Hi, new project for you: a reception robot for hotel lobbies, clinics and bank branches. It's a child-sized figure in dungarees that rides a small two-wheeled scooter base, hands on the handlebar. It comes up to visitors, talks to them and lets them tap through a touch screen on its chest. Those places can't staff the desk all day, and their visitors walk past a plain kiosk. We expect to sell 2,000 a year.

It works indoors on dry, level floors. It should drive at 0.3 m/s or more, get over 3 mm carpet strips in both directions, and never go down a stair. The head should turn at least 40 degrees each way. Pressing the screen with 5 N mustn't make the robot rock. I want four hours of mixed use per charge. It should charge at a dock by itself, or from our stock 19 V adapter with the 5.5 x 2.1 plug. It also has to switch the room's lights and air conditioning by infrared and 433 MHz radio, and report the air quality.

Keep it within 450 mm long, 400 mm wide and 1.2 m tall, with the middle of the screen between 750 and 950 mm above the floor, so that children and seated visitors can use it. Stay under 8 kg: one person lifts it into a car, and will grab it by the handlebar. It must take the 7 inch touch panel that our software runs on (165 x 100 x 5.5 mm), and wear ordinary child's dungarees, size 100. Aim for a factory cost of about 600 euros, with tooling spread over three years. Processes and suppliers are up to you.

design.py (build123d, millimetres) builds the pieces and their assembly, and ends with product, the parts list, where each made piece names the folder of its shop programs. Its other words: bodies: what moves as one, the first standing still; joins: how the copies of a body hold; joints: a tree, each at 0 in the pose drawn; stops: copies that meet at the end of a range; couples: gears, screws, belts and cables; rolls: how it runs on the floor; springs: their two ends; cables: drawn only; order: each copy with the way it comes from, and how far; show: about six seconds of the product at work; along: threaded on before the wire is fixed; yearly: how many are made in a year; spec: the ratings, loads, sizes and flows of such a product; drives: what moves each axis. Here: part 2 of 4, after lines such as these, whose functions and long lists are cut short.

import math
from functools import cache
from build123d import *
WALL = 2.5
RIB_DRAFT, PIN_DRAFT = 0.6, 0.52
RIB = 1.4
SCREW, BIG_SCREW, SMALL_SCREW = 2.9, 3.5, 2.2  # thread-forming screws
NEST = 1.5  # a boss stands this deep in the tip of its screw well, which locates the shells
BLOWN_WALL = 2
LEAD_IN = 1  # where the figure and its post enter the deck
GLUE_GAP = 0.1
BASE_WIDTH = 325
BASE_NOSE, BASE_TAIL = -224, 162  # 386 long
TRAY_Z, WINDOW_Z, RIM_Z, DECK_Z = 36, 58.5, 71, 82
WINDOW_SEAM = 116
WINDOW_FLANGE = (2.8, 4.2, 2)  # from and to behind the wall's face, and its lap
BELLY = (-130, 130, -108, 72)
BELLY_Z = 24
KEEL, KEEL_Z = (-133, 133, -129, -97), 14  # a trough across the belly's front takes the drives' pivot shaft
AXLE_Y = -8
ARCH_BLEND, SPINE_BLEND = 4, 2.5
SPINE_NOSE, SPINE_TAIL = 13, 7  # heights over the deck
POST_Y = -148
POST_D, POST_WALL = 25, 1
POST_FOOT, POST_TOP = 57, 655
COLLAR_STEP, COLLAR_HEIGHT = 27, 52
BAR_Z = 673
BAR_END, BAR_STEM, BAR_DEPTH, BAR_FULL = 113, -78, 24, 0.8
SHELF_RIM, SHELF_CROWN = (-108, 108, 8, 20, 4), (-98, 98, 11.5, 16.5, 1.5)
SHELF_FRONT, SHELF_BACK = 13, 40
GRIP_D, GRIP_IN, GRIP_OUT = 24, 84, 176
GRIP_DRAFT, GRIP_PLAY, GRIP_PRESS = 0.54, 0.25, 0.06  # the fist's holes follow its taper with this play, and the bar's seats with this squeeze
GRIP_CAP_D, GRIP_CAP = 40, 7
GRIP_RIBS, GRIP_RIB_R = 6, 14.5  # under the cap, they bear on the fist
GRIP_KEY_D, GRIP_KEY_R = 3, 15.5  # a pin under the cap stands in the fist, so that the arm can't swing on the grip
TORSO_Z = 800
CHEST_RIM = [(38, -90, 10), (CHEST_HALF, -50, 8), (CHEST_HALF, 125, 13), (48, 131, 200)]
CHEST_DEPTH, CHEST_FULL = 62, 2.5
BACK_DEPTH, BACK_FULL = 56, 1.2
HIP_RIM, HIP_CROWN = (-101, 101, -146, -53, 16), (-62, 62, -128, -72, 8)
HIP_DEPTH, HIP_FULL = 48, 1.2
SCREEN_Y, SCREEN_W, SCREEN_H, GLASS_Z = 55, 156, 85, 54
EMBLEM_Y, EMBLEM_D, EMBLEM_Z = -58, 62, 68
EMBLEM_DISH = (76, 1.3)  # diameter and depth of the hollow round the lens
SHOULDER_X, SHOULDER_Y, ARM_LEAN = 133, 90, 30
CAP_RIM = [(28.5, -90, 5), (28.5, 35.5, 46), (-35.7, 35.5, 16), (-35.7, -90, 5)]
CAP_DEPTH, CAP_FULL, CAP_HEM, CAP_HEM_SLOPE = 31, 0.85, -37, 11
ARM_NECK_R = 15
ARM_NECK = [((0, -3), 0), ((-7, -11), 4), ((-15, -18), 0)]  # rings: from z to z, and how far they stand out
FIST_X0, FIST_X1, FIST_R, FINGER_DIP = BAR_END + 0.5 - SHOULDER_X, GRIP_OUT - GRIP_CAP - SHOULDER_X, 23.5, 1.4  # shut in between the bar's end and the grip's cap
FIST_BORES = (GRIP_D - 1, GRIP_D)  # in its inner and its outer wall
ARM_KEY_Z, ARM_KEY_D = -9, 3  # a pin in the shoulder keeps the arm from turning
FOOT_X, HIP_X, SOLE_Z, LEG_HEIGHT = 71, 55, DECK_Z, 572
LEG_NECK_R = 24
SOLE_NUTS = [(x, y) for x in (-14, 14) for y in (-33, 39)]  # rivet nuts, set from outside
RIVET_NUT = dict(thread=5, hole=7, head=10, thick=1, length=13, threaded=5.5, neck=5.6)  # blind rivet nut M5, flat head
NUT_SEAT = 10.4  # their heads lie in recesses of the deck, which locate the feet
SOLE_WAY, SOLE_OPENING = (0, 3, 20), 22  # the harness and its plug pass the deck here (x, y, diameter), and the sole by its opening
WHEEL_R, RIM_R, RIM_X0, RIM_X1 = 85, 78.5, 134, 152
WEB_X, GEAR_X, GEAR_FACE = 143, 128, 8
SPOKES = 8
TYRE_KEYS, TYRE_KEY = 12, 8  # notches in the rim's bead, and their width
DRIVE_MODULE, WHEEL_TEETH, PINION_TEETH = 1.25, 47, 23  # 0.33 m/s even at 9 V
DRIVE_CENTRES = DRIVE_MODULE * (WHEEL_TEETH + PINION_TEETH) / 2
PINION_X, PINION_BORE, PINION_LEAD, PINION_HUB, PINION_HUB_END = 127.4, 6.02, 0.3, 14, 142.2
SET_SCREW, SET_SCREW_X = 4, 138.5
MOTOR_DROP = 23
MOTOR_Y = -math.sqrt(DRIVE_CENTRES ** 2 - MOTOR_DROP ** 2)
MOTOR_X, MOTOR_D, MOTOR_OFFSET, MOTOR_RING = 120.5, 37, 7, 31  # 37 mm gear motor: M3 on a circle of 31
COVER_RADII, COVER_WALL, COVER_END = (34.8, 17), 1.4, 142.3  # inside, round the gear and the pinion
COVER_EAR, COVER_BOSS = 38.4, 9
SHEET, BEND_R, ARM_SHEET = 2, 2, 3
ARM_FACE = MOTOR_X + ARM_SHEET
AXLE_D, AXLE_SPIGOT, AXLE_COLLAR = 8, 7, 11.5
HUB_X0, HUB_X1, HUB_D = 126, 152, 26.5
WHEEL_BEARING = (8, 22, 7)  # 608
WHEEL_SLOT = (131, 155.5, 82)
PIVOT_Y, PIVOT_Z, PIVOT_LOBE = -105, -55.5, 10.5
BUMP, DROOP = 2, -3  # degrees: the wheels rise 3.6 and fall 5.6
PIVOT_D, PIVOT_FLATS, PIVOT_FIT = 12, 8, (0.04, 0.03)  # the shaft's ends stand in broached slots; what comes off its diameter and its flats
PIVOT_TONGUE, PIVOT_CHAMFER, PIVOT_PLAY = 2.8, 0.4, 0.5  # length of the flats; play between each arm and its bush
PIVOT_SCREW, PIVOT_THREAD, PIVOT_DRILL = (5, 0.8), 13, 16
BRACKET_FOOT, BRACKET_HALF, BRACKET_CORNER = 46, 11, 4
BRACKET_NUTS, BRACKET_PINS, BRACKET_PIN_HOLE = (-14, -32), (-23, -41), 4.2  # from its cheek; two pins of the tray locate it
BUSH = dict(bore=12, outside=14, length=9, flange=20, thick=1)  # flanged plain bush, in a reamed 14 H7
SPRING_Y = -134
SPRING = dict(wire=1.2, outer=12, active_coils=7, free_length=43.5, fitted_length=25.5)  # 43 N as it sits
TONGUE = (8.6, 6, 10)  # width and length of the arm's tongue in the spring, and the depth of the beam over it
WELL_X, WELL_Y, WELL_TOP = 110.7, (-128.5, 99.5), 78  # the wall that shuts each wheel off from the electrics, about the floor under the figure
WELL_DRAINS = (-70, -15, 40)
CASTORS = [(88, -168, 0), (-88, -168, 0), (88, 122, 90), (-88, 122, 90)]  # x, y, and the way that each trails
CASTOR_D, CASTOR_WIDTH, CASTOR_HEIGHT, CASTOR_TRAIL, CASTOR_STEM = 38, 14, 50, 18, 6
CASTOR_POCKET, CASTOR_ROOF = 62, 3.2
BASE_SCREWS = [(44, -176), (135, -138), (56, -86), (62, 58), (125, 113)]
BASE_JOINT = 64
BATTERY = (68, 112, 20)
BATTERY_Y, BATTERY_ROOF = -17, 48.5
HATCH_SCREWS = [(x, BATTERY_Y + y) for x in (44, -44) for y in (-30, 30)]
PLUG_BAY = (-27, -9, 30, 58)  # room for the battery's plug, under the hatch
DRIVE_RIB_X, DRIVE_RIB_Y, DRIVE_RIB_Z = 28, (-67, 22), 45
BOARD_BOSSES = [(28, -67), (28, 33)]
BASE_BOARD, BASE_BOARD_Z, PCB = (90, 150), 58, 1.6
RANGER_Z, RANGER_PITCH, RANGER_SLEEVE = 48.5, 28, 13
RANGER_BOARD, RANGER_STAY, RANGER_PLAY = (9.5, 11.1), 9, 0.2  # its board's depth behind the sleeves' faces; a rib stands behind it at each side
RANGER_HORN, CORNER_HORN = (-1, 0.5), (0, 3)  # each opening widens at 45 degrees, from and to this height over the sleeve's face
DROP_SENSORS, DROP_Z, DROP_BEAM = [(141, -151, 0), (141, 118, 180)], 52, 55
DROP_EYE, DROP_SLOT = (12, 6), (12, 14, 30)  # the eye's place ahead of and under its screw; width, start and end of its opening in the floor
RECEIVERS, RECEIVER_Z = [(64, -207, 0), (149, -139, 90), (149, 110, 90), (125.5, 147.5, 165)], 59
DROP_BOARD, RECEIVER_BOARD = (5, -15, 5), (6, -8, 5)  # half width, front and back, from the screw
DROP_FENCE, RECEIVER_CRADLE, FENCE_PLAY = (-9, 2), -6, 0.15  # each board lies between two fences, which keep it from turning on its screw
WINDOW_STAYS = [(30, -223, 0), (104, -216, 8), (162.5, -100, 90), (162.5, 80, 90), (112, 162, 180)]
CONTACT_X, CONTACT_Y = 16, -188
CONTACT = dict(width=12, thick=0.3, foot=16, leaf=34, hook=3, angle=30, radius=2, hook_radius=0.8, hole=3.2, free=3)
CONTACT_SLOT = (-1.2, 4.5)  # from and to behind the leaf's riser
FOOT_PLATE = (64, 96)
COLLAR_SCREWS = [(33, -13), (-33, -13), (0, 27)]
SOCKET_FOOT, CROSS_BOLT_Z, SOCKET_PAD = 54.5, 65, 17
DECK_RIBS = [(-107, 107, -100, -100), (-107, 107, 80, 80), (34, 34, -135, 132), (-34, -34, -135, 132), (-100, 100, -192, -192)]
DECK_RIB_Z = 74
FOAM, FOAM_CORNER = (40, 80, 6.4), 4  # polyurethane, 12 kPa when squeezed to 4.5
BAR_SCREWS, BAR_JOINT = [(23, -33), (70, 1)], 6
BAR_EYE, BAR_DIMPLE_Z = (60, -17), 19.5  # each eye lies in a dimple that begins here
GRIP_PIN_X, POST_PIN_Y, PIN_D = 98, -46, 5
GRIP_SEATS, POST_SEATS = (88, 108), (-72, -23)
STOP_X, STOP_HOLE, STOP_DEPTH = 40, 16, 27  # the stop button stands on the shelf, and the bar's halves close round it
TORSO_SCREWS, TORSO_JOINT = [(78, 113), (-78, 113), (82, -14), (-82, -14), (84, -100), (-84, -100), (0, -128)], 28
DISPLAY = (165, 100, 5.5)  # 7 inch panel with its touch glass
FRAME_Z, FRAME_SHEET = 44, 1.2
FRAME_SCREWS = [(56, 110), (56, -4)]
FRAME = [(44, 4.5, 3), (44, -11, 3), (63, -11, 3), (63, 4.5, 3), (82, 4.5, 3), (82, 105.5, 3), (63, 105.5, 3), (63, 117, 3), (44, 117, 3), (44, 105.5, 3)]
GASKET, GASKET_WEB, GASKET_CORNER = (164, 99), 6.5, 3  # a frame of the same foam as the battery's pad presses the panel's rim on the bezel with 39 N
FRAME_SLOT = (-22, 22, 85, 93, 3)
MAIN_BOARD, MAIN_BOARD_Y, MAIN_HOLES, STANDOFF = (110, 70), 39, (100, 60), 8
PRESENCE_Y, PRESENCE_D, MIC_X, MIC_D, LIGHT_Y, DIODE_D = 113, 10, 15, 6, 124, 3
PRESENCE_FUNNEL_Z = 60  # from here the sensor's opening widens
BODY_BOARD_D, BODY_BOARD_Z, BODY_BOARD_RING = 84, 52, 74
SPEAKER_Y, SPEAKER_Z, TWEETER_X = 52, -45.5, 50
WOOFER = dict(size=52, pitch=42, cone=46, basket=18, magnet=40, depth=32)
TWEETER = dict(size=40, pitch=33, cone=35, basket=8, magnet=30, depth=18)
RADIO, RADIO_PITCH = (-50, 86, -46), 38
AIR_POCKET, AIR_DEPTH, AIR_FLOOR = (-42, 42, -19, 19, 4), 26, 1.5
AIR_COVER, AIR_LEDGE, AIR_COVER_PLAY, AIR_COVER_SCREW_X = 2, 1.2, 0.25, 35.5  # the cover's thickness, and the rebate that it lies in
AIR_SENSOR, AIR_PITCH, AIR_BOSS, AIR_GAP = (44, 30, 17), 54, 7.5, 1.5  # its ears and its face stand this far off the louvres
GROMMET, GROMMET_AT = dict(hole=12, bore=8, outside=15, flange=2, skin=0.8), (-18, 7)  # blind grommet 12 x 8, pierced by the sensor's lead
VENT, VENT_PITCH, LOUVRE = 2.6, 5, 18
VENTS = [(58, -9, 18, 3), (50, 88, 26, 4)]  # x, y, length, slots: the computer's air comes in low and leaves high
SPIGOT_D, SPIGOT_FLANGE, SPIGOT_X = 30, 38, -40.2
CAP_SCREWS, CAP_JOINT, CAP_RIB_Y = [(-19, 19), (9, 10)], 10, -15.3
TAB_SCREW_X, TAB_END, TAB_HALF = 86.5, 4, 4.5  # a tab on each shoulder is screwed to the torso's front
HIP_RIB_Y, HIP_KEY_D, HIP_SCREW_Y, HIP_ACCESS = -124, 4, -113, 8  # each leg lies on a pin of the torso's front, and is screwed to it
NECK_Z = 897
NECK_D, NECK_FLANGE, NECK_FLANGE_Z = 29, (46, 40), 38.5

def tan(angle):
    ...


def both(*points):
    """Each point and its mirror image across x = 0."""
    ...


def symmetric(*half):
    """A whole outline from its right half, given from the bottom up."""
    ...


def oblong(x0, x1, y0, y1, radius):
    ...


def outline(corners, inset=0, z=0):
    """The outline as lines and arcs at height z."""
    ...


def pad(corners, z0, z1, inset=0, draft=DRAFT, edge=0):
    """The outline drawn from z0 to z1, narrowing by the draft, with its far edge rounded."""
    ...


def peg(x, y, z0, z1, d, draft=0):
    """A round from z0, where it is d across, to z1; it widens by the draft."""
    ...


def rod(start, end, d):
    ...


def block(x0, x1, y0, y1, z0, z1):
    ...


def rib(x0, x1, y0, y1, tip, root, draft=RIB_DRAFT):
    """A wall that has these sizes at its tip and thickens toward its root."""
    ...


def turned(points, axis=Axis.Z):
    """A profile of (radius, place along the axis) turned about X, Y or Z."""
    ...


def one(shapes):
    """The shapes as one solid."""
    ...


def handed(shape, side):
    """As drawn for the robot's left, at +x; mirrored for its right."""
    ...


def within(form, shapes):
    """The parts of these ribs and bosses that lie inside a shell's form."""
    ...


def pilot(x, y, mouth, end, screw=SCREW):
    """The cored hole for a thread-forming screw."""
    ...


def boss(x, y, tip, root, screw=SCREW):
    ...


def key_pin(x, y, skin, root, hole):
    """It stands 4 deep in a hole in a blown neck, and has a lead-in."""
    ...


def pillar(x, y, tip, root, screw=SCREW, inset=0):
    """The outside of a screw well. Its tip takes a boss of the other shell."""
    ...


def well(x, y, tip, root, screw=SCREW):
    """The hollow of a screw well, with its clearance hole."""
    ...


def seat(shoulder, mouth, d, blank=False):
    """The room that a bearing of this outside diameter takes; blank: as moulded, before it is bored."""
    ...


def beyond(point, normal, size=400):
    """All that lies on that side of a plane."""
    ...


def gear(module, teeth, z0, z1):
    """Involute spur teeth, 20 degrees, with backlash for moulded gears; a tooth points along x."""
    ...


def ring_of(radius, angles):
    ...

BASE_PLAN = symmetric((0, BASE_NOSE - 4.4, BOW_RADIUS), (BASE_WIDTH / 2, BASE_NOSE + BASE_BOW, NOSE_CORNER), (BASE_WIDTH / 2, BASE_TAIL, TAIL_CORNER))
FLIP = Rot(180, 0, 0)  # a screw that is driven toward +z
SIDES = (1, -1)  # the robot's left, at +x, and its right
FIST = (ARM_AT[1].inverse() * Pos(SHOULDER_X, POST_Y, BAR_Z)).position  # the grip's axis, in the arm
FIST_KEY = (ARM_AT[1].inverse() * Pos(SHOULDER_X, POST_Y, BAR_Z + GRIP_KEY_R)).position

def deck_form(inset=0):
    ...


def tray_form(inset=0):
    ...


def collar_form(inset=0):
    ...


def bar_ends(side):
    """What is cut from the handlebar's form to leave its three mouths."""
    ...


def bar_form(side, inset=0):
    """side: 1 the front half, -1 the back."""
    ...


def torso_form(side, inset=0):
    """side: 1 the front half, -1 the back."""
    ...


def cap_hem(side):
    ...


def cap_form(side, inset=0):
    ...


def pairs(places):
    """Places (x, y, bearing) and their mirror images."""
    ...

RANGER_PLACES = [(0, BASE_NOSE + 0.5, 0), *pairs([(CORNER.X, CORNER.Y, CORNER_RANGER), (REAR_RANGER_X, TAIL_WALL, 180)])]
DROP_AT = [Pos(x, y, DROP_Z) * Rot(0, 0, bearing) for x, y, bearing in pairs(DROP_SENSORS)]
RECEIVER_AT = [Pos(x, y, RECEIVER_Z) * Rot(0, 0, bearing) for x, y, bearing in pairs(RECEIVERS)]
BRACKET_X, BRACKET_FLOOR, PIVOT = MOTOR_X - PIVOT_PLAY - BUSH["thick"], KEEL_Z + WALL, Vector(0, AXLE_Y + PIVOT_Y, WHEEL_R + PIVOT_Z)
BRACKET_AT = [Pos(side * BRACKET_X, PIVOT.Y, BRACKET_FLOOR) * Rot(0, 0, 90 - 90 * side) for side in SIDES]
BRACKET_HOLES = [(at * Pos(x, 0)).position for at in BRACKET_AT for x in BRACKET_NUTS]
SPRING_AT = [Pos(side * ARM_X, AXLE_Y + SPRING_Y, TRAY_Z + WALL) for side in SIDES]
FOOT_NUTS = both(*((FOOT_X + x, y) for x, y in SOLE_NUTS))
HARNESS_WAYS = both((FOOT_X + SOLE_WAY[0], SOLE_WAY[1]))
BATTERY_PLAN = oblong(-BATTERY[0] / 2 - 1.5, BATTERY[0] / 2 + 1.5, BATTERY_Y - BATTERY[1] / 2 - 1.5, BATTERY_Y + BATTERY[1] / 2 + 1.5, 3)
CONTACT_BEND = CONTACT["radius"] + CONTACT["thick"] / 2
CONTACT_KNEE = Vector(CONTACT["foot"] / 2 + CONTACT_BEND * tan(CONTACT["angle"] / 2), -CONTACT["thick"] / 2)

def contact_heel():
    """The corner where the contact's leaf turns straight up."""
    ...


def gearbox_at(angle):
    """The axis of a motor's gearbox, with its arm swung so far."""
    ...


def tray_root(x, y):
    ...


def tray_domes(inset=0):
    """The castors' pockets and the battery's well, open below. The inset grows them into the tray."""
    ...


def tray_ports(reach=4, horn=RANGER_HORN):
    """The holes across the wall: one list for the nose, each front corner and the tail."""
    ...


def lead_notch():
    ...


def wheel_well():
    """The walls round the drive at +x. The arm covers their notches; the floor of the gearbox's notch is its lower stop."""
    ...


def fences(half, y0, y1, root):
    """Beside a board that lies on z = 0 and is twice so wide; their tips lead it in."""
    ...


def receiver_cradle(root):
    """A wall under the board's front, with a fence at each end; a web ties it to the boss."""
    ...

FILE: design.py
def tray_moulding():
    floor, roof = TRAY_Z + 1, BATTERY_ROOF + 1
    with BuildPart() as tray:
        add(tray_form())
        add(tray_form(WALL), mode=Mode.SUBTRACT)
        add(tray_domes(WALL))
        add([pillar(x, y, BASE_JOINT, tray_root(x, y) + 1, BIG_SCREW) for x, y in both(*BASE_SCREWS)])
        for x, y, _ in CASTORS:  # a rib ties each pocket to the keel or the belly
            add(rib(x - RIB / 2, x + RIB / 2, y - math.copysign(CASTOR_POCKET / 2 + 1.5, y), KEEL[2] + 1 if y < 0 else BELLY[3] + 2, TRAY_Z + 10, floor))
        beams = [rib(side * DRIVE_RIB_X, side * WELL_X, y - RIB / 2, y + RIB / 2, DRIVE_RIB_Z, BELLY_Z) for side in SIDES for y in DRIVE_RIB_Y]
        add(within(tray_form(WALL / 2), beams))  # they take the wheels' load off the flat floor
        add([handed(wall, side) for wall in wheel_well() for side in SIDES])
        add([at * FLIP * key_pin(x, 0, 0.5, 1, BRACKET_PIN_HOLE) for at in BRACKET_AT for x in BRACKET_PINS])
        add([at * (peg(0, 0, TONGUE[1], -1, TONGUE[0], 2) - peg(0, 0, TONGUE[1], 0, TONGUE[0] - 2 * RIB, -2)) for at in SPRING_AT])
        add([boss(x, y, BASE_BOARD_Z, roof) for x, y in both(*BOARD_BOSSES)])
        add([boss(at.position.X, at.position.Y, at.position.Z, floor) for at in DROP_AT + RECEIVER_AT])
        add([at * fence for fence in fences(DROP_BOARD[0], *DROP_FENCE, floor - DROP_Z) for at in DROP_AT])
        add(within(pad(BASE_PLAN, RIM_Z, WINDOW_Z, 1, 0) + tray_form(WALL / 2), [at * receiver_cradle(floor - RECEIVER_Z) for at in RECEIVER_AT]))
        add([peg(x, y, BELLY_Z + 11, BELLY_Z + 1, 2.1 * SCREW, RIB_DRAFT) for x, y in HATCH_SCREWS])
        for x, y, bearing in pairs(WINDOW_STAYS):  # they keep the windows from being pushed in
            stay = [rib(-RIB / 2, RIB / 2, 1.8, 7, WINDOW_Z - 2.5, TRAY_Z + 2), rib(-RIB / 2, RIB / 2, WINDOW_FLANGE[1] + 0.5, 8, WINDOW_Z + 6, TRAY_Z + 2)]
            add(Pos(x, y) * Rot(0, 0, bearing) * one(stay))
        add(tray_domes(), mode=Mode.SUBTRACT)
        add([well(x, y, BASE_JOINT, tray_root(x, y) - 1, BIG_SCREW) for x, y in both(*BASE_SCREWS)], mode=Mode.SUBTRACT)
        add([pilot(x, y, BELLY_Z, BELLY_Z + 9) for x, y in HATCH_SCREWS], mode=Mode.SUBTRACT)
        add([lead_notch(), *tray_ports()[0], *tray_ports()[3]], mode=Mode.SUBTRACT)
        with BuildSketch(Plane.XY.offset(KEEL_Z)):
            with Locations(*both(((WHEEL_SLOT[0] + WHEEL_SLOT[1]) / 2, AXLE_Y))):
                RectangleRounded(WHEEL_SLOT[1] - WHEEL_SLOT[0], 2 * WHEEL_SLOT[2], 3)
            with Locations(*((hole.X, hole.Y) for hole in BRACKET_HOLES)):
                Circle(4.5 / 2)
            with Locations(*both((CONTACT_X, CONTACT_Y))):
                Circle(3.4 / 2)
            with Locations(*both((CONTACT_X, CONTACT_Y + contact_heel().X + CONTACT_SLOT[0]))):
                Rectangle(CONTACT["width"] + 1.2, CONTACT_SLOT[1] - CONTACT_SLOT[0], align=(Align.CENTER, Align.MIN))
            with Locations(*(Pos(0, 0, -DROP_Z) * at * Pos(0, -(DROP_SLOT[1] + DROP_SLOT[2]) / 2) for at in DROP_AT)):
                SlotOverall(DROP_SLOT[2] - DROP_SLOT[1], DROP_SLOT[0], rotation=90)
            with Locations(*both(*((MOTOR_X - 1, y) for y in WELL_DRAINS))):
                SlotOverall(24, 5, rotation=90)
            with Locations(*both((ARM_FACE, PIVOT.Y))):  # and the keel drains at its ends
                SlotOverall(14, 5, rotation=90)
        extrude(amount=TRAY_Z + WALL - KEEL_Z, mode=Mode.SUBTRACT)
        add([peg(x, y, CASTOR_HEIGHT, CASTOR_HEIGHT + CASTOR_ROOF, CASTOR_STEM + 0.3) for x, y, _ in CASTORS], mode=Mode.SUBTRACT)
    return tray.part


def make_tray():
    with BuildPart() as tray:
        add(tray_moulding())
        add([port for ports in tray_ports(horn=CORNER_HORN)[1:3] for port in ports], mode=Mode.SUBTRACT)
    return tray.part


def funnel(x, y, mouth, d):
    """The lead-in to a hole that is entered from above."""
    return peg(x, y, mouth - LEAD_IN, mouth + 0.2, d, 45)


def nut_seat(x, y):
    """The recess for a rivet nut's head, with its lead-in."""
    deep = RIVET_NUT["thick"]
    return one([peg(x, y, DECK_Z - deep, DECK_Z, NUT_SEAT, 1), peg(x, y, DECK_Z - deep / 2, DECK_Z + 0.2, NUT_SEAT, 45)])


def post_bore():
    return one([peg(0, POST_Y, POST_FOOT, DECK_Z + 1, POST_D + 0.15, 0.5), funnel(0, POST_Y, DECK_Z, POST_D + 0.5)])


def ranger_stay():
    """It hangs from the deck behind a ranger's board, and has a lead-in at its tip."""
    back, rings = RANGER_BOARD[1] + RANGER_PLAY, []
    for z, front, rear in ((RANGER_Z - 4, 1.2, 5), (RANGER_Z - 1, 0.1, 5.6), (DECK_Z - 1, -0.25, 12)):
        half = RIB / 2 + (z - RANGER_Z + 4) * tan(RIB_DRAFT)
        rings.append(Wire.make_polygon([(half, back + front, z), (half, back + rear, z), (-half, back + rear, z), (-half, back + front, z)]))
    return Solid.make_loft(rings, ruled=True)


def bolt_slot():
    """Open downward, so the mould needs no slide."""
    return one([rod((-20, POST_Y, CROSS_BOLT_Z), (20, POST_Y, CROSS_BOLT_Z), 4.2), rib(-20, 20, POST_Y - 2.1, POST_Y + 2.1, CROSS_BOLT_Z, SOCKET_FOOT - 1, 1)])


def make_deck():
    roof = DECK_Z - 1
    with BuildPart() as deck:
        add(deck_form())
        add(deck_form(WALL), mode=Mode.SUBTRACT)
        add(within(deck_form(WALL / 2), [rib(x0 - RIB / 2, x1 + RIB / 2, y0 - RIB / 2, y1 + RIB / 2, DECK_RIB_Z, DECK_Z + SPINE_NOSE) for x0, x1, y0, y1 in DECK_RIBS]))
        # A skirt laps over each wheel well's wall, and is the upper stop of the gearbox; over the keel it hangs down to the pivot's bush
        spans = [(KEEL[3], WELL_Y[1] - 2, gearbox_at(BUMP).Z + MOTOR_D / 2), (WELL_Y[0] + 2.5, KEEL[3] + 2, PIVOT.Z + PIVOT_LOBE)]
        skirts = [rib(side * (WELL_X + 1.9), side * (WELL_X + 1.9 + RIB), y0, y1, tip, DECK_Z + ARCH_BLEND) for side in SIDES for y0, y1, tip in spans]
        add(within(deck_form(WALL / 2), skirts))
        add([Pos(x, y) * Rot(0, 0, bearing) * Pos(side * RANGER_STAY, 0) * ranger_stay() for x, y, bearing in RANGER_PLACES for side in SIDES])
        add([boss(x, y, BASE_JOINT, roof, BIG_SCREW) for x, y in both(*BASE_SCREWS)])
        add(peg(0, POST_Y, SOCKET_FOOT, roof, POST_D + 2 * WALL, RIB_DRAFT))  # the post's socket
        add(rib(-SOCKET_PAD, SOCKET_PAD, POST_Y - 5, POST_Y + 5, CROSS_BOLT_Z - 5, roof, 0.5))
        add([Pos(0, POST_Y) * Rot(0, 0, turn) * rib(-24, 24, -RIB / 2, RIB / 2, BASE_JOINT + 4, roof) for turn in (50, -50)])
        add([peg(x, y, DECK_Z - WALL - SHEET - 0.8, roof, SOLE_WAY[2] + 5.5, RIB_DRAFT) for x, y in HARNESS_WAYS])  # bushes through the foot plates
        add([peg(x, y, DECK_Z, DECK_RIB_Z, SOLE_WAY[2], 1) for x, y in HARNESS_WAYS], mode=Mode.SUBTRACT)
        add([post_bore(), peg(0, POST_Y, SOCKET_FOOT, POST_FOOT, POST_D - 6), bolt_slot()], mode=Mode.SUBTRACT)
        with BuildSketch(Plane.XY.offset(DECK_Z)):
            with Locations(*FOOT_NUTS):
                Circle(5.5 / 2)
            with Locations(*((x, POST_Y + y) for x, y in COLLAR_SCREWS)):
                Circle((SCREW + 0.4) / 2)
        extrude(amount=-WALL, mode=Mode.SUBTRACT)
        add([nut_seat(x, y) for x, y in FOOT_NUTS], mode=Mode.SUBTRACT)
    return deck.part


@cache
def window_ring():
    """The band between tray and deck, about its own middle height."""
    half, (lip, back, lap) = (RIM_Z - WINDOW_Z) / 2, WINDOW_FLANGE
    bands = [one([pad(BASE_PLAN, 0, way * half, 0.4, 1), pad(BASE_PLAN, 0, way * (half + lap), lip - 0.1, 1)]) - pad(BASE_PLAN, 0, way * (half + lap), back + 0.1, -1) for way in (1, -1)]
    return one(bands)


def window(x0, x1, y0, y1):
    with BuildPart() as strip:
        add(window_ring())
        add(block(x0, x1, y0, y1, -20, 20), mode=Mode.INTERSECT)
    return strip.part


def make_front_window():
    return window(-WINDOW_SEAM, WINDOW_SEAM, BASE_NOSE - 1, 0)


def make_rear_window():
    return window(-WINDOW_SEAM, WINDOW_SEAM, 0, BASE_TAIL + 1)


def make_side_window():
    return window(WINDOW_SEAM + 0.2, BASE_WIDTH, BASE_NOSE - 1, BASE_TAIL + 1)


def make_collar():
    with BuildPart() as collar:
        add(collar_form())
        add(collar_form(WALL), mode=Mode.SUBTRACT)
        add(within(collar_form(WALL / 2), [boss(x, y, 0, COLLAR_HEIGHT) for x, y in COLLAR_SCREWS]))
        add([peg(0, 0, COLLAR_HEIGHT - 4, COLLAR_HEIGHT, POST_D + 0.2), funnel(0, 0, COLLAR_HEIGHT, POST_D + 0.2)], mode=Mode.SUBTRACT)
    return collar.part


POST_HOLES = [(CROSS_BOLT_Z - POST_FOOT, (1, 0, 0), 4.2), (BAR_Z + POST_PIN_Y - POST_FOOT, (0, 1, 0), PIN_D + 0.2)]  # height, direction, diameter


def make_post():
    with BuildPart() as post:
        with BuildSketch():
            Circle(POST_D / 2)
            Circle(POST_D / 2 - POST_WALL, mode=Mode.SUBTRACT)
        extrude(amount=POST_TOP - POST_FOOT)
        add([rod(Vector(0, 0, z) - Vector(way) * POST_D, Vector(0, 0, z) + Vector(way) * POST_D, d) for z, way, d in POST_HOLES], mode=Mode.SUBTRACT)
    return post.part


def make_hatch():
    half = HATCH_SCREWS[0][0] + 7
    with BuildPart() as hatch:
        add(pad(oblong(-half, half, BATTERY_Y - BATTERY[1] / 2 - 7, PLUG_BAY[3] + 5, 8), 0, -WALL, 0, 2))
        add(pad(BATTERY_PLAN, 0, 3, 0.4, 2) - pad(BATTERY_PLAN, 0, 3, 2.2, -2))
        add([peg(x, y, 0, -WALL, SCREW + 0.4) for x, y in HATCH_SCREWS], mode=Mode.SUBTRACT)
    return hatch.part


def make_foam_pad():
    with BuildPart() as foam:
        with BuildSketch():
            RectangleRounded(FOAM[0], FOAM[1], FOAM_CORNER)
        extrude(amount=FOAM[2])
    return foam.part


def foot_plate_outline():
    with BuildSketch() as plate:
        with Locations(SOLE_WAY[:2]):
            RectangleRounded(*FOOT_PLATE, 6)
            Circle(SOLE_WAY[2] / 2 + 3, mode=Mode.SUBTRACT)
        with Locations(*SOLE_NUTS):
            Circle(5.5 / 2, mode=Mode.SUBTRACT)
    return plate.sketch


def make_foot_plate():
    with BuildPart() as plate:
        extrude(foot_plate_outline(), amount=SHEET)
    return plate.part


def make_contact():
    """A leaf whose hook it draws down on the tray's floor. A dock plate 21 high lifts it by 3, against 1.3 N."""
    c = CONTACT
    heel, top = contact_heel(), WALL + c["thick"] / 2
    hook = c["hook"] + c["hook_radius"] + c["thick"] / 2
    with BuildPart() as contact:
        with BuildSketch(Plane.YZ):
            with BuildLine():
                FilletPolyline((-c["foot"] / 2, CONTACT_KNEE.Y), CONTACT_KNEE, heel, (heel.X, 0), radius=CONTACT_BEND)
                FilletPolyline((heel.X, 0), (heel.X, top), (heel.X - hook, top), radius=c["hook_radius"] + c["thick"] / 2)
                offset(amount=c["thick"] / 2, side=Side.BOTH, kind=Kind.INTERSECTION)
            make_face()
        extrude(amount=c["width"] / 2, both=True)
        add([beyond((0, -c["foot"] / 2, 0), (0, -1, 0)), block(-c["width"], c["width"], 0, heel.X - hook, 1, 2 * WALL)], mode=Mode.SUBTRACT)
        add(peg(0, 0, 1, -1, c["hole"]), mode=Mode.SUBTRACT)
    return contact.part


# ---------------------------------------------------------------- wheel drives

MESH = math.degrees(math.atan2(-MOTOR_DROP, MOTOR_Y))  # from the axle to the motor's shaft
MOTOR_SCREWS = [(MOTOR_Y + y, -MOTOR_DROP - MOTOR_OFFSET + z) for y, z in ring_of(MOTOR_RING / 2, (30, 150, 270))]
COVER_SCREWS = ring_of(COVER_EAR, (MESH + 90, MESH - 90))
SPRING_TOP = TRAY_Z + WALL + SPRING["fitted_length"] - WHEEL_R
CLINCH_HOLE = 5.4  # M4 clinch nut


def drive_arm_outline(stock=0):
    """y and z of the drive. The plate is also the floor of the gears' cover; its tongue stands in the spring. stock: left in the shaft's slot."""
    (tongue, long, deep), seat = TONGUE, SPRING["outer"] / 2 + 0.5
    front, back, low = PIVOT_Y - PIVOT_LOBE, PIVOT_Y + PIVOT_LOBE, PIVOT_Z - PIVOT_LOBE
    corners = [(front, low, 9), (back, low, 9), (back, -52, 4), (-28, -52, 20), (38, -37, 14), (38, 39, 36), (-26, 39, 10), (-70, SPRING_TOP + deep, 20),
               (SPRING_Y - 3, SPRING_TOP + deep, 3), (SPRING_Y - seat, SPRING_TOP + 3, 3), (SPRING_Y - seat, SPRING_TOP, 0.5), (SPRING_Y - tongue / 2, SPRING_TOP, 0.5),
               (SPRING_Y - tongue / 2 + 1, SPRING_TOP - long, 1.5), (SPRING_Y + tongue / 2 - 1, SPRING_TOP - long, 1.5), (SPRING_Y + tongue / 2, SPRING_TOP, 0.5), (front, SPRING_TOP, 4)]
    with BuildSketch() as arm:
        add(Face(outline(corners)))
        Circle((AXLE_SPIGOT + 0.1) / 2, mode=Mode.SUBTRACT)
        with Locations((PIVOT_Y, PIVOT_Z)):
            Rectangle(PIVOT_D - stock, PIVOT_FLATS - stock, mode=Mode.SUBTRACT)
        with Locations((MOTOR_Y, -MOTOR_DROP)):
            Circle(12.3 / 2, mode=Mode.SUBTRACT)  # the gearbox's boss
        with Locations(*MOTOR_SCREWS, *COVER_SCREWS):
            Circle(3.4 / 2, mode=Mode.SUBTRACT)
    return arm.sketch


def make_drive_arm():
    with BuildPart() as arm:
        extrude(drive_arm_outline(), amount=ARM_SHEET)
    return arm.part


BRACKET_PIVOT = PIVOT.Z - BRACKET_FLOOR
BRACKET_HEIGHT = BRACKET_PIVOT + BRACKET_HALF


def make_drive_bracket():
    """An angle whose cheek takes a bush of the pivot shaft; its foot runs along -x."""
    with BuildPart() as bracket:
        with BuildSketch(Plane.XZ):
            with Locations((-BRACKET_FOOT, BRACKET_HEIGHT)):
                RectangleRounded(2 * BRACKET_FOOT, 2 * BRACKET_HEIGHT, BEND_R + SHEET)
                RectangleRounded(2 * (BRACKET_FOOT - SHEET), 2 * (BRACKET_HEIGHT - SHEET), BEND_R, mode=Mode.SUBTRACT)
        extrude(amount=BRACKET_HALF, both=True)
        with BuildSketch(Plane.YZ):
            RectangleRounded(2 * BRACKET_HALF, 2 * BRACKET_HEIGHT, BRACKET_CORNER)
            with Locations((0, BRACKET_PIVOT)):
                Circle(BUSH["outside"] / 2, mode=Mode.SUBTRACT)
        extrude(amount=BRACKET_FOOT, both=True, mode=Mode.INTERSECT)
        with BuildSketch():
            RectangleRounded(2 * BRACKET_FOOT, 2 * BRACKET_HALF, BRACKET_CORNER)
            for places, d in ((BRACKET_NUTS, CLINCH_HOLE), (BRACKET_PINS, BRACKET_PIN_HOLE)):
                with Locations(*((x, 0) for x in places)):
                    Circle(d / 2, mode=Mode.SUBTRACT)
        extrude(amount=BRACKET_HEIGHT, mode=Mode.INTERSECT)
    return bracket.part


PIVOT_END = MOTOR_X + PIVOT_TONGUE


def tapped(d, pitch, thread, drill):
    """A blind tapped hole along z, with the drill's point."""
    core = (d - pitch) / 2
    return turned([(0, 0), (d / 2, 0), (d / 2, thread), (core, thread), (core, drill), (0, drill + 0.6 * core)])


def make_pivot_shaft():
    """Bright bar h9, along z. The flats at its two ends lie in line, and hold the arms so."""
    r, flat = (PIVOT_D - PIVOT_FIT[0]) / 2, (PIVOT_FLATS - PIVOT_FIT[1]) / 2
    with BuildPart() as shaft:
        Cylinder(r, 2 * PIVOT_END)
        chamfer(shaft.edges().filter_by(GeomType.CIRCLE), PIVOT_CHAMFER)
        add([block(-PIVOT_D, PIVOT_D, way * flat, way * PIVOT_D, side * MOTOR_X, side * PIVOT_END) for side in SIDES for way in (1, -1)], mode=Mode.SUBTRACT)
        add([end * Pos(0, 0, -PIVOT_END) * tapped(*PIVOT_SCREW, PIVOT_THREAD, PIVOT_DRILL) for end in (Location(), FLIP)], mode=Mode.SUBTRACT)
    return shaft.part


# The axle is screwed to the arm, and stands along z from its face: lengths of collar and journal
AXLE = (HUB_X0 - ARM_FACE, HUB_X1 - HUB_X0)
AXLE_START, AXLE_TIP, AXLE_FIT = 0.2 - ARM_SHEET, 3, AXLE_D - 0.02
CLIP_GROOVE = (0.2, 0.8, 6)  # play before it, width, diameter: DIN 6799 6
AXLE_SCREW, AXLE_THREAD, AXLE_DRILL = (4, 0.7), 11, 13.5


def make_axle():
    (collar, journal), (play, width, d) = AXLE, CLIP_GROOVE
    r, groove, end = AXLE_FIT / 2, collar + journal + play, collar + journal + AXLE_TIP
    with BuildPart() as axle:
        with BuildSketch(Plane.XZ):
            Polygon((0, AXLE_START), (AXLE_SPIGOT / 2 - 0.3, AXLE_START), (AXLE_SPIGOT / 2, AXLE_START + 0.3), (AXLE_SPIGOT / 2, 0), (AXLE_COLLAR / 2, 0), (AXLE_COLLAR / 2, collar), (r, collar),
                    (r, groove), (d / 2, groove), (d / 2, groove + width), (r, groove + width), (r, end - 0.5), (r - 0.5, end), (0, end), align=None)
        revolve(axis=Axis.Z)
        add(Pos(0, 0, AXLE_START) * tapped(*AXLE_SCREW, AXLE_THREAD, AXLE_DRILL), mode=Mode.SUBTRACT)
    return axle.part


def make_spring():
    return make_ring(SPRING["outer"] - 2 * SPRING["wire"], SPRING["outer"], SPRING["fitted_length"])


# The cover, the wheel and the pinion stand along z, which is the drive's x.
def cover_plan(z, grow):
    """Like a belt round the gear and the pinion, which lies along x."""
    big, small = (radius + grow for radius in COVER_RADII)
    angle = math.degrees(math.acos((big - small) / DRIVE_CENTRES))
    rear = [Vector(x, y, z) for x, y in ring_of(big, (angle, 180, -angle))]
    front = [Vector(DRIVE_CENTRES + x, y, z) for x, y in ring_of(small, (-angle, 0, angle))]
    return Wire([Edge.make_three_point_arc(*rear), Edge.make_line(rear[2], front[0]), Edge.make_three_point_arc(*front), Edge.make_line(front[2], rear[0])])


def make_gear_cover():
    """A wall round both gears, from the arm nearly to the wheel's web."""
    foot = ARM_FACE
    lean = (COVER_END - foot) * tan(RIB_DRAFT)
    with BuildPart() as cover:
        add(Solid.make_loft([cover_plan(foot, COVER_WALL + lean), cover_plan(COVER_END, COVER_WALL)], ruled=True))
        add([peg(0, way * COVER_EAR, foot + COVER_BOSS, foot, 2.1 * SCREW, RIB_DRAFT) for way in (1, -1)])
        add(Solid.make_loft([cover_plan(foot, -lean), cover_plan(COVER_END, 0)], ruled=True), mode=Mode.SUBTRACT)
        add([pilot(0, way * COVER_EAR, foot, foot + COVER_BOSS) for way in (1, -1)], mode=Mode.SUBTRACT)
    return cover.part


GEAR_BACK, GEAR_TIP = GEAR_X + GEAR_FACE, DRIVE_MODULE * (WHEEL_TEETH / 2 + 1)
DISH = GEAR_TIP + 0.5  # here the web steps out from the gear's back
WHEEL_WEB = [(12, GEAR_BACK), (DISH, GEAR_BACK), (DISH + 0.5, WEB_X), (RIM_R - 1, WEB_X), (RIM_R - 1, WEB_X + WALL), (DISH - 1.8, WEB_X + WALL), (DISH - 2.3, GEAR_BACK + WALL), (12, GEAR_BACK + WALL)]
WHEEL_RIM = [(RIM_R - 0.2, RIM_X0), (RIM_R, WEB_X - 1), (RIM_R + 1.5, WEB_X - 1), (RIM_R + 1.5, WEB_X + 1), (RIM_R, WEB_X + 1), (RIM_R - 0.2, RIM_X1), (RIM_R - 2.3, RIM_X1), (RIM_R - 2.5, WEB_X + 1), (RIM_R - 2.5, WEB_X), (RIM_R - 2.3, RIM_X0)]


def tyre_keys():
    """Notches across the rim's bead, which the tyre fills."""
    gap = turned([(RIM_R, WEB_X - 1), (RIM_R + 2, WEB_X - 1), (RIM_R + 2, WEB_X + 1), (RIM_R, WEB_X + 1)]) & block(0, WHEEL_R, -TYRE_KEY / 2, TYRE_KEY / 2, RIM_X0, RIM_X1)
    return [Rot(0, 0, 360 * (k + 0.5) / TYRE_KEYS) * gap for k in range(TYRE_KEYS)]


def spokes(room=0):
    """They stand on the outer side of the web."""
    spoke = rib(12, RIM_R - 2, -RIB / 2 - room, RIB / 2 + room, HUB_X1 - 2 + room, GEAR_BACK + 1) - turned([(DISH - 1.2, GEAR_BACK), (RIM_R, GEAR_BACK), (RIM_R, WEB_X + 1), (DISH - 0.7, WEB_X + 1)])
    return [Rot(0, 0, 360 * k / SPOKES) * spoke for k in range(SPOKES)]

def wheel_body(blank):
    _, outside, width = WHEEL_BEARING
    with BuildPart() as wheel:
        add([turned(WHEEL_WEB), turned(WHEEL_RIM)])
        add(tyre_keys(), mode=Mode.SUBTRACT)
        add(gear(DRIVE_MODULE, WHEEL_TEETH, GEAR_BACK, GEAR_X) - peg(0, 0, GEAR_BACK, GEAR_X, 2 * (GEAR_TIP - 4.7 * DRIVE_MODULE), 1))
        add([peg(0, 0, end, GEAR_BACK + 1, HUB_D, RIB_DRAFT) for end in (HUB_X0, HUB_X1)])
        add(spokes())
        add([seat(HUB_X0 + width, HUB_X0, outside, blank), seat(HUB_X1 - width, HUB_X1, outside, blank), peg(0, 0, HUB_X0, HUB_X1, outside - 3, 1)], mode=Mode.SUBTRACT)
    return wheel.part


def make_wheel():
    """Its bearings are shut in between the hub's shoulders and the axle's collar and clip."""
    return wheel_body(blank=False)


def make_tyre():
    with BuildPart() as tyre:
        with BuildSketch(Plane.XZ):
            with BuildLine():
                Polyline(*WHEEL_RIM[:6])
                Line(WHEEL_RIM[5], (RIM_R + 3, RIM_X1))
                ThreePointArc((RIM_R + 3, RIM_X1), (WHEEL_R, WEB_X), (RIM_R + 3, RIM_X0))
                Line((RIM_R + 3, RIM_X0), WHEEL_RIM[0])
            make_face()
        revolve(axis=Axis.Z)
        add(tyre_keys())
    return tyre.part


PINION_END = PINION_X + GEAR_FACE


def make_drive_pinion():
    """Steel; the set screw in its hub bears on the flat of the motor's shaft."""
    with BuildPart() as pinion:
        add([gear(DRIVE_MODULE, PINION_TEETH, PINION_X, PINION_END), peg(0, 0, PINION_END, PINION_HUB_END, PINION_HUB)])
        add([peg(0, 0, PINION_X, PINION_HUB_END, PINION_BORE), peg(0, 0, PINION_X + PINION_LEAD, PINION_X, PINION_BORE, 45)], mode=Mode.SUBTRACT)
        add(rod((0, 0, SET_SCREW_X), (0, PINION_HUB, SET_SCREW_X), SET_SCREW), mode=Mode.SUBTRACT)
    return pinion.part


# ---------------------------------------------------------------- handlebar

BAR_RANGER = Pos(0, 0.5, BAR_DEPTH + 0.5)
BAR_EYE_Z = 15


GRIP_IN_BAR = [Location(Plane((side * GRIP_IN, 0, 0), (0, 1, 0), (side, 0, 0))) for side in SIDES]


def grip_across(z):
    """The grip's diameter, so far from its inner end."""
    outer_wall = SHOULDER_X + FIST_X1 - BLOWN_WALL / 2 - GRIP_IN
    return GRIP_D - GRIP_PLAY - 2 * (outer_wall - z) * tan(GRIP_DRAFT)


def bar_seats():
    """What the post and the grips take out of the seat ribs."""
    grip = peg(0, 0, 0, BAR_END + 1 - GRIP_IN, grip_across(0) - GRIP_PRESS, GRIP_DRAFT)
    return [rod((0, BAR_STEM - 1, 0), (0, POST_TOP - BAR_Z, 0), POST_D + 0.04), *(at * grip for at in GRIP_IN_BAR)]


def bar_half(side):
    """The shell, its seat ribs and the pins that stand in the post and the grips."""
    root = side * SHELF_BACK
    ribs = [rib(-60, 60, y - RIB / 2, y + RIB / 2, 0, root) & block(-17, 17, -90, 0, 0, root) for y in POST_SEATS]
    ribs += [rib(x - RIB / 2, x + RIB / 2, -30, 14, 0, root) for x, in both(*zip(GRIP_SEATS))]
    places = [(0, POST_PIN_Y), *both((GRIP_PIN_X, 0))]
    ribs += [rib(x - dx, x + dx, y - dy, y + dy, 0, root) for x, y in places for dx, dy in ((7.5, RIB / 2), (RIB / 2, 7.5))]  # a cross props each pin up to its tube
    pins = [peg(x, y, side * 8, root, PIN_D - 0.1, PIN_DRAFT) for x, y in places]
    with BuildPart() as half:
        add(bar_form(side))
        add(bar_form(side, WALL), mode=Mode.SUBTRACT)
        add(within(bar_form(side, WALL / 2), ribs))
        add(bar_seats() + bar_ends(side), mode=Mode.SUBTRACT)
        add(rod((STOP_X, SHELF_RIM[3] - 5, 0), (STOP_X, SHELF_RIM[3] + 1, 0), STOP_HOLE + GLUE_GAP), mode=Mode.SUBTRACT)
        add(within(bar_form(side, WALL / 2), pins))
        add([peg(x, y, side * 8, side * 15, 2, -PIN_DRAFT) for x, y in places], mode=Mode.SUBTRACT)
    return half.part


def bar_dimples():
    return [peg(x, y, BAR_DIMPLE_Z, BAR_DEPTH, DIODE_D + GLUE_GAP, 35) for x, y in both(BAR_EYE)]


def make_bar_front():
    cans = both((RANGER_PITCH / 2, BAR_RANGER.position.Y))
    with BuildPart() as front:
        add(bar_half(1))
        add(within(bar_form(1, WALL / 2), [*(boss(x, y, BAR_JOINT, BAR_DEPTH) for x, y in both(*BAR_SCREWS)), *(peg(x, y, BAR_EYE_Z - 3, BAR_DEPTH, DIODE_D + 3, 1) for x, y in both(BAR_EYE))]))
        add([peg(x, y, BAR_DEPTH + 0.8, BAR_DEPTH - 1.5, 18, 25) for x, y in cans])
        add([peg(x, y, BAR_DEPTH - 5, BAR_DEPTH + 1, RANGER_SLEEVE) for x, y in cans], mode=Mode.SUBTRACT)
        add([peg(x, y, BAR_EYE_Z - 3, BAR_DEPTH + 1, DIODE_D + GLUE_GAP) for x, y in both(BAR_EYE)] + bar_dimples(), mode=Mode.SUBTRACT)
    return front.part


def wells(places, joint, root, form, screw=SCREW):
    """Screw wells of a back shell: their walls, which reach across the parting, and their hollows."""
    walls = [pillar(x, y, joint, root, screw) for x, y in places]
    return [*within(form, walls), *within(block(-200, 200, -200, 200, 0, joint + NEST), walls)], [well(x, y, joint, root, screw) for x, y in places]


def make_bar_back():
    walls, hollows = wells(both(*BAR_SCREWS), BAR_JOINT, -BAR_DEPTH - 1, bar_form(-1, WALL / 2))
    tip = BAR_RANGER.position.Z - RANGER_BOARD[1] - RANGER_PLAY
    stays = [rib(x - RIB / 2, x + RIB / 2, -6, 6, tip, 1.3 - BAR_DEPTH) for x in (RANGER_STAY, -RANGER_STAY)]  # behind the ranger's board
    with BuildPart() as back:
        add(bar_half(-1))
        add(walls + stays)
        add(hollows, mode=Mode.SUBTRACT)
    return back.part


GRIP_LENGTH = GRIP_OUT - GRIP_IN


def grip_moulding():
    """Along z, from its inner end; it passes through the fist into the bar."""
    cap, rim, roof = GRIP_CAP_D / 2, GRIP_LENGTH - GRIP_CAP, GRIP_LENGTH - WALL
    r = lambda z: grip_across(z) / 2
    with BuildPart() as grip:
        with BuildSketch(Plane.XZ):
            with BuildLine():
                Polyline((0, roof), (r(0) - 2.8, roof), (r(roof) - 2.8, 0), (r(0) - 0.5, 0), (r(1), 1), (r(roof - 0.5), roof - 0.5), (cap - 4, roof - 1.2), (cap - 2.2, rim + 1), (cap - 2.1, rim), (cap, rim))
                Bezier((cap, rim), (cap - 0.3, GRIP_LENGTH - 0.8), (cap - 5, GRIP_LENGTH - 0.7))
                TangentArc((0, GRIP_LENGTH), (cap - 5, GRIP_LENGTH - 0.7), tangent=(1, 0))
                Line((0, GRIP_LENGTH), (0, roof))
            make_face()
        revolve(axis=Axis.Z)
        with PolarLocations(0, GRIP_RIBS):
            add(rib(r(rim) - 1, GRIP_RIB_R, -RIB / 2, RIB / 2, rim, roof))
        add(key_pin(GRIP_KEY_R, 0, rim, roof - 0.5, GRIP_KEY_D))
    return grip.part


def make_grip():
    with BuildPart() as grip:
        add(grip_moulding())
        add(rod((0, -GRIP_D, GRIP_PIN_X - GRIP_IN), (0, GRIP_D, GRIP_PIN_X - GRIP_IN), PIN_D), mode=Mode.SUBTRACT)
    return grip.part


# ---------------------------------------------------------------- torso

HIP_Y = HIP_RIM[2]
MIC_Z, PRESENCE_Z, LIGHT_Z = 55, 55, 42  # where each seats
BODY_BOARD_SCREWS = [(x, EMBLEM_Y + y) for x, y in ring_of(BODY_BOARD_RING / 2, (45, 135, 225, 315))]
SPEAKERS = [(0, WOOFER), (TWEETER_X, TWEETER), (-TWEETER_X, TWEETER)]
SPEAKER_SCREWS = [(x + a * kind["pitch"] / 2, SPEAKER_Y + b * kind["pitch"] / 2) for x, kind in SPEAKERS for a in (1, -1) for b in (1, -1)]
RADIO_SCREWS = [(RADIO[0] + way * RADIO_PITCH / 2, RADIO[1]) for way in (1, -1)]
AIR_SCREWS, AIR_COVER_SCREWS = both((AIR_PITCH / 2, 0)), both((AIR_COVER_SCREW_X, 0))
AIR_SEAT, AIR_FLOOR_Z = AIR_COVER + AIR_BOSS, AIR_DEPTH - BACK_DEPTH  # of the sensor's ears, over the cover's face; of the pocket, in the torso


def torso_plan(inset, depth):
    return one([pad(rim, 0, depth, inset, 0) for rim in (symmetric(*CHEST_RIM), oblong(*HIP_RIM))])


def torso_sockets(reach=0):
    """The round seats that the two halves close on: neck, shoulders and hips."""
    sockets = [rod((0, 124, 0), (0, 135 + reach, 0), NECK_D + 3)]
    for way in (1, -1):
        sockets.append(rod((way * 88, SHOULDER_Y, 0), (way * (100 + reach), SHOULDER_Y, 0), SPIGOT_D + 0.2))
        sockets.append(rod((way * HIP_X, HIP_RIB_Y + 4, 0), (way * HIP_X, HIP_Y - 2 - reach, 0), 2 * LEG_NECK_R + 0.3))
    return sockets


def hip_ribs(side):
    return [rib(way * 22, way * 101, HIP_RIB_Y - 1, HIP_RIB_Y + 1, 0, side * HIP_DEPTH, 0.5) for way in (1, -1)]


def chest_hollows():
    """The dish round the emblem, and the funnel of the presence sensor."""
    across, deep = EMBLEM_DISH
    dish = turned([(0, -deep), (EMBLEM_D / 2, -deep), (across / 2, 0), (0, 0)])
    return [Pos(0, EMBLEM_Y, EMBLEM_Z) * dish, peg(0, PRESENCE_Y, PRESENCE_FUNNEL_Z, CHEST_DEPTH, PRESENCE_D + GLUE_GAP, 35)]


def make_torso_front():
    width, height, thick = DISPLAY
    guides = [rib(x - 6, x + 6, y, y + way * RIB, GLASS_Z - thick + 1, CHEST_DEPTH) for x in (-32, 32) for way in (1, -1) for y in [SCREEN_Y + way * (height / 2 + 0.4)]]
    guides += [rib(x, x + math.copysign(RIB, x), SCREEN_Y - 12, SCREEN_Y + 12, GLASS_Z - thick + 1, CHEST_DEPTH) for x, in both((width / 2 + 0.4,))]
    bosses = [boss(x, y, TORSO_JOINT, CHEST_DEPTH, BIG_SCREW) for x, y in TORSO_SCREWS] + [boss(x, y, FRAME_Z, CHEST_DEPTH) for x, y in both(*FRAME_SCREWS)]
    bosses += [boss(x, y, BODY_BOARD_Z, EMBLEM_Z) for x, y in BODY_BOARD_SCREWS]
    bosses += [boss(x, y, TORSO_JOINT, CHEST_DEPTH) for x, y in both((TAB_SCREW_X, SHOULDER_Y))] + [boss(x, y, LEG_NECK_R, HIP_DEPTH, BIG_SCREW) for x, y in both((HIP_X, HIP_SCREW_Y))]
    holders = [peg(0, PRESENCE_Y, PRESENCE_Z - 6, CHEST_DEPTH, PRESENCE_D + 3, 1), peg(0, LIGHT_Y, LIGHT_Z - 1, CHEST_DEPTH, DIODE_D + 2.6, 1), *(peg(x, PRESENCE_Y, MIC_Z - 2.7, CHEST_DEPTH, MIC_D + 3, 1) for x in (MIC_X, -MIC_X))]
    with BuildPart() as front:
        add(torso_form(1))
        add(torso_form(1, WALL), mode=Mode.SUBTRACT)
        add(within(torso_form(1, WALL / 2), guides + bosses + holders + hip_ribs(1)))
        add(torso_plan(1.3, -2) - torso_plan(2.4, -2))  # tongue
        add(torso_sockets(), mode=Mode.SUBTRACT)
        add([key_pin(x, y, LEG_NECK_R, HIP_DEPTH - WALL / 2, HIP_KEY_D) for x, y in both((HIP_X, HIP_RIB_Y))])
        add([peg(0, EMBLEM_Y, EMBLEM_Z - WALL, EMBLEM_Z, EMBLEM_D), peg(0, PRESENCE_Y, PRESENCE_Z - 6, CHEST_DEPTH, PRESENCE_D + GLUE_GAP), peg(0, LIGHT_Y, LIGHT_Z - 1, CHEST_DEPTH, DIODE_D + GLUE_GAP)], mode=Mode.SUBTRACT)
        add([hole for x in (MIC_X, -MIC_X) for hole in (peg(x, PRESENCE_Y, MIC_Z - 2.7, MIC_Z, MIC_D + GLUE_GAP), peg(x, PRESENCE_Y, MIC_Z, CHEST_DEPTH, 2.5))], mode=Mode.SUBTRACT)
        add(chest_hollows(), mode=Mode.SUBTRACT)
    return front.part


def air_pocket(share=0):
    """The air sensor's pocket, open to the back; share: how much of its walls is taken with it."""
    return pad(oblong(*AIR_POCKET), -BACK_DEPTH - 1 + 2 * share, AIR_FLOOR_Z + share * AIR_FLOOR, -share * WALL, 1)


def air_boss_hollows():
    """The cover's bosses are cored from the inside, up to a web under their screws."""
    return [peg(x, y, AIR_COVER + 11 - BACK_DEPTH, AIR_FLOOR_Z + AIR_FLOOR, SCREW, 1) for x, y in AIR_COVER_SCREWS]


def make_torso_back():
    root, form = -BACK_DEPTH, torso_form(-1, WALL / 2)
    walls, hollows = wells(TORSO_SCREWS, TORSO_JOINT, root - 1, form, BIG_SCREW)
    bosses = [boss(x, y, SPEAKER_Z, root) for x, y in SPEAKER_SCREWS] + [boss(x, y, RADIO[2], root) for x, y in RADIO_SCREWS]
    baffles = [peg(x, SPEAKER_Y, SPEAKER_Z, root, kind["cone"] + 3, 1) - peg(x, SPEAKER_Y, SPEAKER_Z, root, kind["cone"], -1) for x, kind in SPEAKERS]
    tail = NECK_Z - TORSO_Z
    shelves = [rib(x - RIB / 2, x + RIB / 2, y0, y1, -27, root) for x in (20, -20) for y0, y1 in ((tail - 15, tail - 0.4), (tail + WALL + 0.4, tail + 17))]  # they hold the neck bracket's tail both ways
    with BuildPart() as back:
        add(torso_form(-1))
        add(torso_form(-1, WALL), mode=Mode.SUBTRACT)
        add([*walls, air_pocket(1), *within(form, bosses + baffles + shelves + hip_ribs(-1))])
        add(torso_plan(1.15, -2.2) - torso_plan(2.6, -2.2), mode=Mode.SUBTRACT)  # rebate
        add(hollows + torso_sockets(), mode=Mode.SUBTRACT)
        add([air_pocket(), pad(oblong(*AIR_POCKET), root, root + AIR_COVER, -AIR_LEDGE, 1), peg(*GROMMET_AT, AIR_FLOOR_Z, AIR_FLOOR_Z + AIR_FLOOR, GROMMET["hole"])], mode=Mode.SUBTRACT)
        add([peg(x, y, root + AIR_COVER, AIR_FLOOR_Z, 2.1 * SCREW, RIB_DRAFT) for x, y in AIR_COVER_SCREWS])
        add([*(pilot(x, y, root + AIR_COVER, root + AIR_COVER + 9) for x, y in AIR_COVER_SCREWS), *air_boss_hollows()], mode=Mode.SUBTRACT)
        with BuildSketch(Plane.XY.offset(root)):
            for x, kind in SPEAKERS:
                reach = kind["cone"] / 2 - 2.5
                for k in range(-int(reach / VENT_PITCH), int(reach / VENT_PITCH) + 1):
                    if (chord := 2 * math.sqrt(reach ** 2 - (VENT_PITCH * k) ** 2)) > 6:
                        with Locations((x, SPEAKER_Y + VENT_PITCH * k)):
                            SlotOverall(chord, VENT)
            for x, y, length, count in both(*VENTS):
                with Locations((x, y)):
                    with GridLocations(0, VENT_PITCH, 1, count):
                        SlotOverall(length, VENT)
        extrude(amount=WALL, mode=Mode.SUBTRACT)
    return back.part


def make_air_cover():
    """Its outer face lies on z = 0. A rib on the sensor's face parts the fan's inlet from its outlet."""
    wide, high, _ = AIR_SENSOR
    with BuildPart() as cover:
        add(pad(oblong(*AIR_POCKET), AIR_COVER, 0, AIR_COVER_PLAY - AIR_LEDGE, 1))
        add([boss(x, y, AIR_SEAT, AIR_COVER) for x, y in AIR_SCREWS])
        add(rib(-RIB / 2, RIB / 2, -high / 2, high / 2, AIR_COVER + AIR_GAP, AIR_COVER))
        with BuildSketch():
            with GridLocations(wide / 2, VENT_PITCH, 2, 7):
                SlotOverall(LOUVRE, VENT)
            with Locations(*AIR_COVER_SCREWS):
                Circle((SCREW + 0.4) / 2)
        extrude(amount=AIR_COVER, mode=Mode.SUBTRACT)
    return cover.part


def make_emblem():
    """A dark lens; the body board presses its skirt, and so its flange against the chest."""
    r, seat, foot, rim = EMBLEM_D / 2 - 0.15, -WALL, BODY_BOARD_Z - EMBLEM_Z, -EMBLEM_DISH[1]
    with BuildPart() as emblem:
        with BuildSketch(Plane.XZ):
            with BuildLine():
                Polyline((r - 0.1, rim), (r, seat), (r + 2.3, seat), (r + 2.4, seat - 1.8), (r + 0.3, seat - 1.8), (r, foot), (r - 1.8, foot), (r - 2.1, rim - 2))
                TangentArc((0, rim - 1), (r - 2.1, rim - 2), tangent=(1, 0))
                Line((0, rim - 1), (0, rim + 1))
                TangentArc((0, rim + 1), (r - 0.1, rim), tangent=(1, 0))
            make_face()
        revolve(axis=Axis.Z)
    return emblem.part


MAIN_SCREWS = [(a * MAIN_HOLES[0] / 2, MAIN_BOARD_Y + b * MAIN_HOLES[1] / 2) for a in (1, -1) for b in (1, -1)]


def screen_frame_outline():
    with BuildSketch() as frame:
        add(Face(outline(symmetric(*FRAME))))
        add(Face(outline(oblong(*FRAME_SLOT))), mode=Mode.SUBTRACT)
        with Locations(*both(*FRAME_SCREWS)):
            Circle(3.4 / 2, mode=Mode.SUBTRACT)
        with Locations(*MAIN_SCREWS):
            Circle(4.2 / 2, mode=Mode.SUBTRACT)  # M3 clinch standoffs
    return frame.sketch


def make_screen_frame():
    with BuildPart() as frame:
        extrude(screen_frame_outline(), amount=FRAME_SHEET)
    return frame.part


def make_screen_gasket():
    with BuildPart() as gasket:
        with BuildSketch():
            RectangleRounded(*GASKET, GASKET_CORNER)
            RectangleRounded(*(size - 2 * GASKET_WEB for size in GASKET), GASKET_CORNER, mode=Mode.SUBTRACT)
        extrude(amount=FOAM[2])
    return gasket.part


# ---------------------------------------------------------------- shoulders, arms and legs

TAB_AT = Rot(ARM_LEAN, 0, 0) * Pos(TAB_SCREW_X - SHOULDER_X, 0, TORSO_JOINT - WALL)  # under the screw's head, square to the torso
FLANGE_FACES = (SPIGOT_X - 0.25, SPIGOT_X - WALL + 0.25)
ARM_BEAD_R = ARM_NECK_R + ARM_NECK[1][1]


def tab_prism(x0, x1, wider, height):
    """Along the shoulder's pull, from its parting up to a face of the tab."""
    y = (TAB_AT * Pos(0, 0, WALL / 2)).position.Y
    return rib(x0, x1, y - TAB_HALF - wider, y + TAB_HALF + wider, TORSO_JOINT + 2, 0) - TAB_AT * beyond((0, 0, height), (0, 0, 1))


def under_tab():
    return tab_prism(-80, FLANGE_FACES[1], 0.5, 0)


def spigot(side):
    """Half of the stub that the torso's halves close on, with its flange. The front one carries the tab."""
    flange = rod((SPIGOT_X, 0, 0), (SPIGOT_X - WALL, 0, 0), SPIGOT_FLANGE) & rib(*FLANGE_FACES, -25, 25, side * (TORSO_JOINT + 2), 0, 0.5)
    if side > 0:
        flange = one([flange, tab_prism(TAB_AT.position.X - TAB_END, FLANGE_FACES[0] - 0.15, 0, WALL)]) - under_tab()
    return flange + (rod((CAP_RIM[2][0] + 2.6, 0, 0), (SPIGOT_X - 1, 0, 0), SPIGOT_D) - beyond((0, 0, 0), (0, 0, -side)))


def spigot_bore():
    return rod((CAP_RIM[2][0] + 5.6, 0, 0), (-100, 0, 0), SPIGOT_D - 2 * WALL)


def cap_half(side, hand, drilled=True):
    """side: 1 the front half, -1 the back."""
    form = cap_form(side, WALL / 2)
    collar = rib(-40, 30, CAP_RIB_Y, CAP_RIB_Y - 2, 0, side * CAP_DEPTH, 0.5) - rod((0, 0, 0), (0, -30, 0), 2 * ARM_NECK_R + 0.3)
    if side > 0:
        walls = within(form, [*(boss(x, y, CAP_JOINT, CAP_DEPTH) for x, y in CAP_SCREWS), key_pin(0, ARM_KEY_Z, ARM_BEAD_R, CAP_DEPTH, ARM_KEY_D)])
        hollows = [TAB_AT * peg(0, 0, -1, WALL + 1, SCREW + 0.4)] if drilled else []
    else:
        walls, hollows = wells(CAP_SCREWS, CAP_JOINT, -CAP_DEPTH - 1, form)
    with BuildPart() as cap:
        add([cap_form(side), spigot(side)])
        add([cap_form(side, WALL), spigot_bore(), cap_hem(side)], mode=Mode.SUBTRACT)
        add(walls + within(form, [collar]))
        if hollows:
            add(hollows, mode=Mode.SUBTRACT)
    return handed(cap.part, hand)


def make_left_shoulder_front():
    return cap_half(1, 1)


def make_left_shoulder_back():
    return cap_half(-1, 1)


def make_right_shoulder_front():
    return cap_half(1, -1)


def make_right_shoulder_back():
    return cap_half(-1, -1)


# Holes that are drilled after blowing: place, direction, diameter, depth
ARM_HOLES = [((FIST_X0 - 1, FIST.Y, FIST.Z), (1, 0, 0), FIST_BORES[0], 12), ((FIST_X1 + 1, FIST.Y, FIST.Z), (-1, 0, 0), FIST_BORES[1], 12),
             ((FIST_X1 + 1, FIST_KEY.Y, FIST_KEY.Z), (-1, 0, 0), GRIP_KEY_D, 8), ((0, -ARM_BEAD_R - 1, ARM_KEY_Z), (0, 1, 0), ARM_KEY_D, 6)]
HIP_KEY_Z, HIP_SCREW_Z = (TORSO_Z + y - SOLE_Z for y in (HIP_RIB_Y, HIP_SCREW_Y))
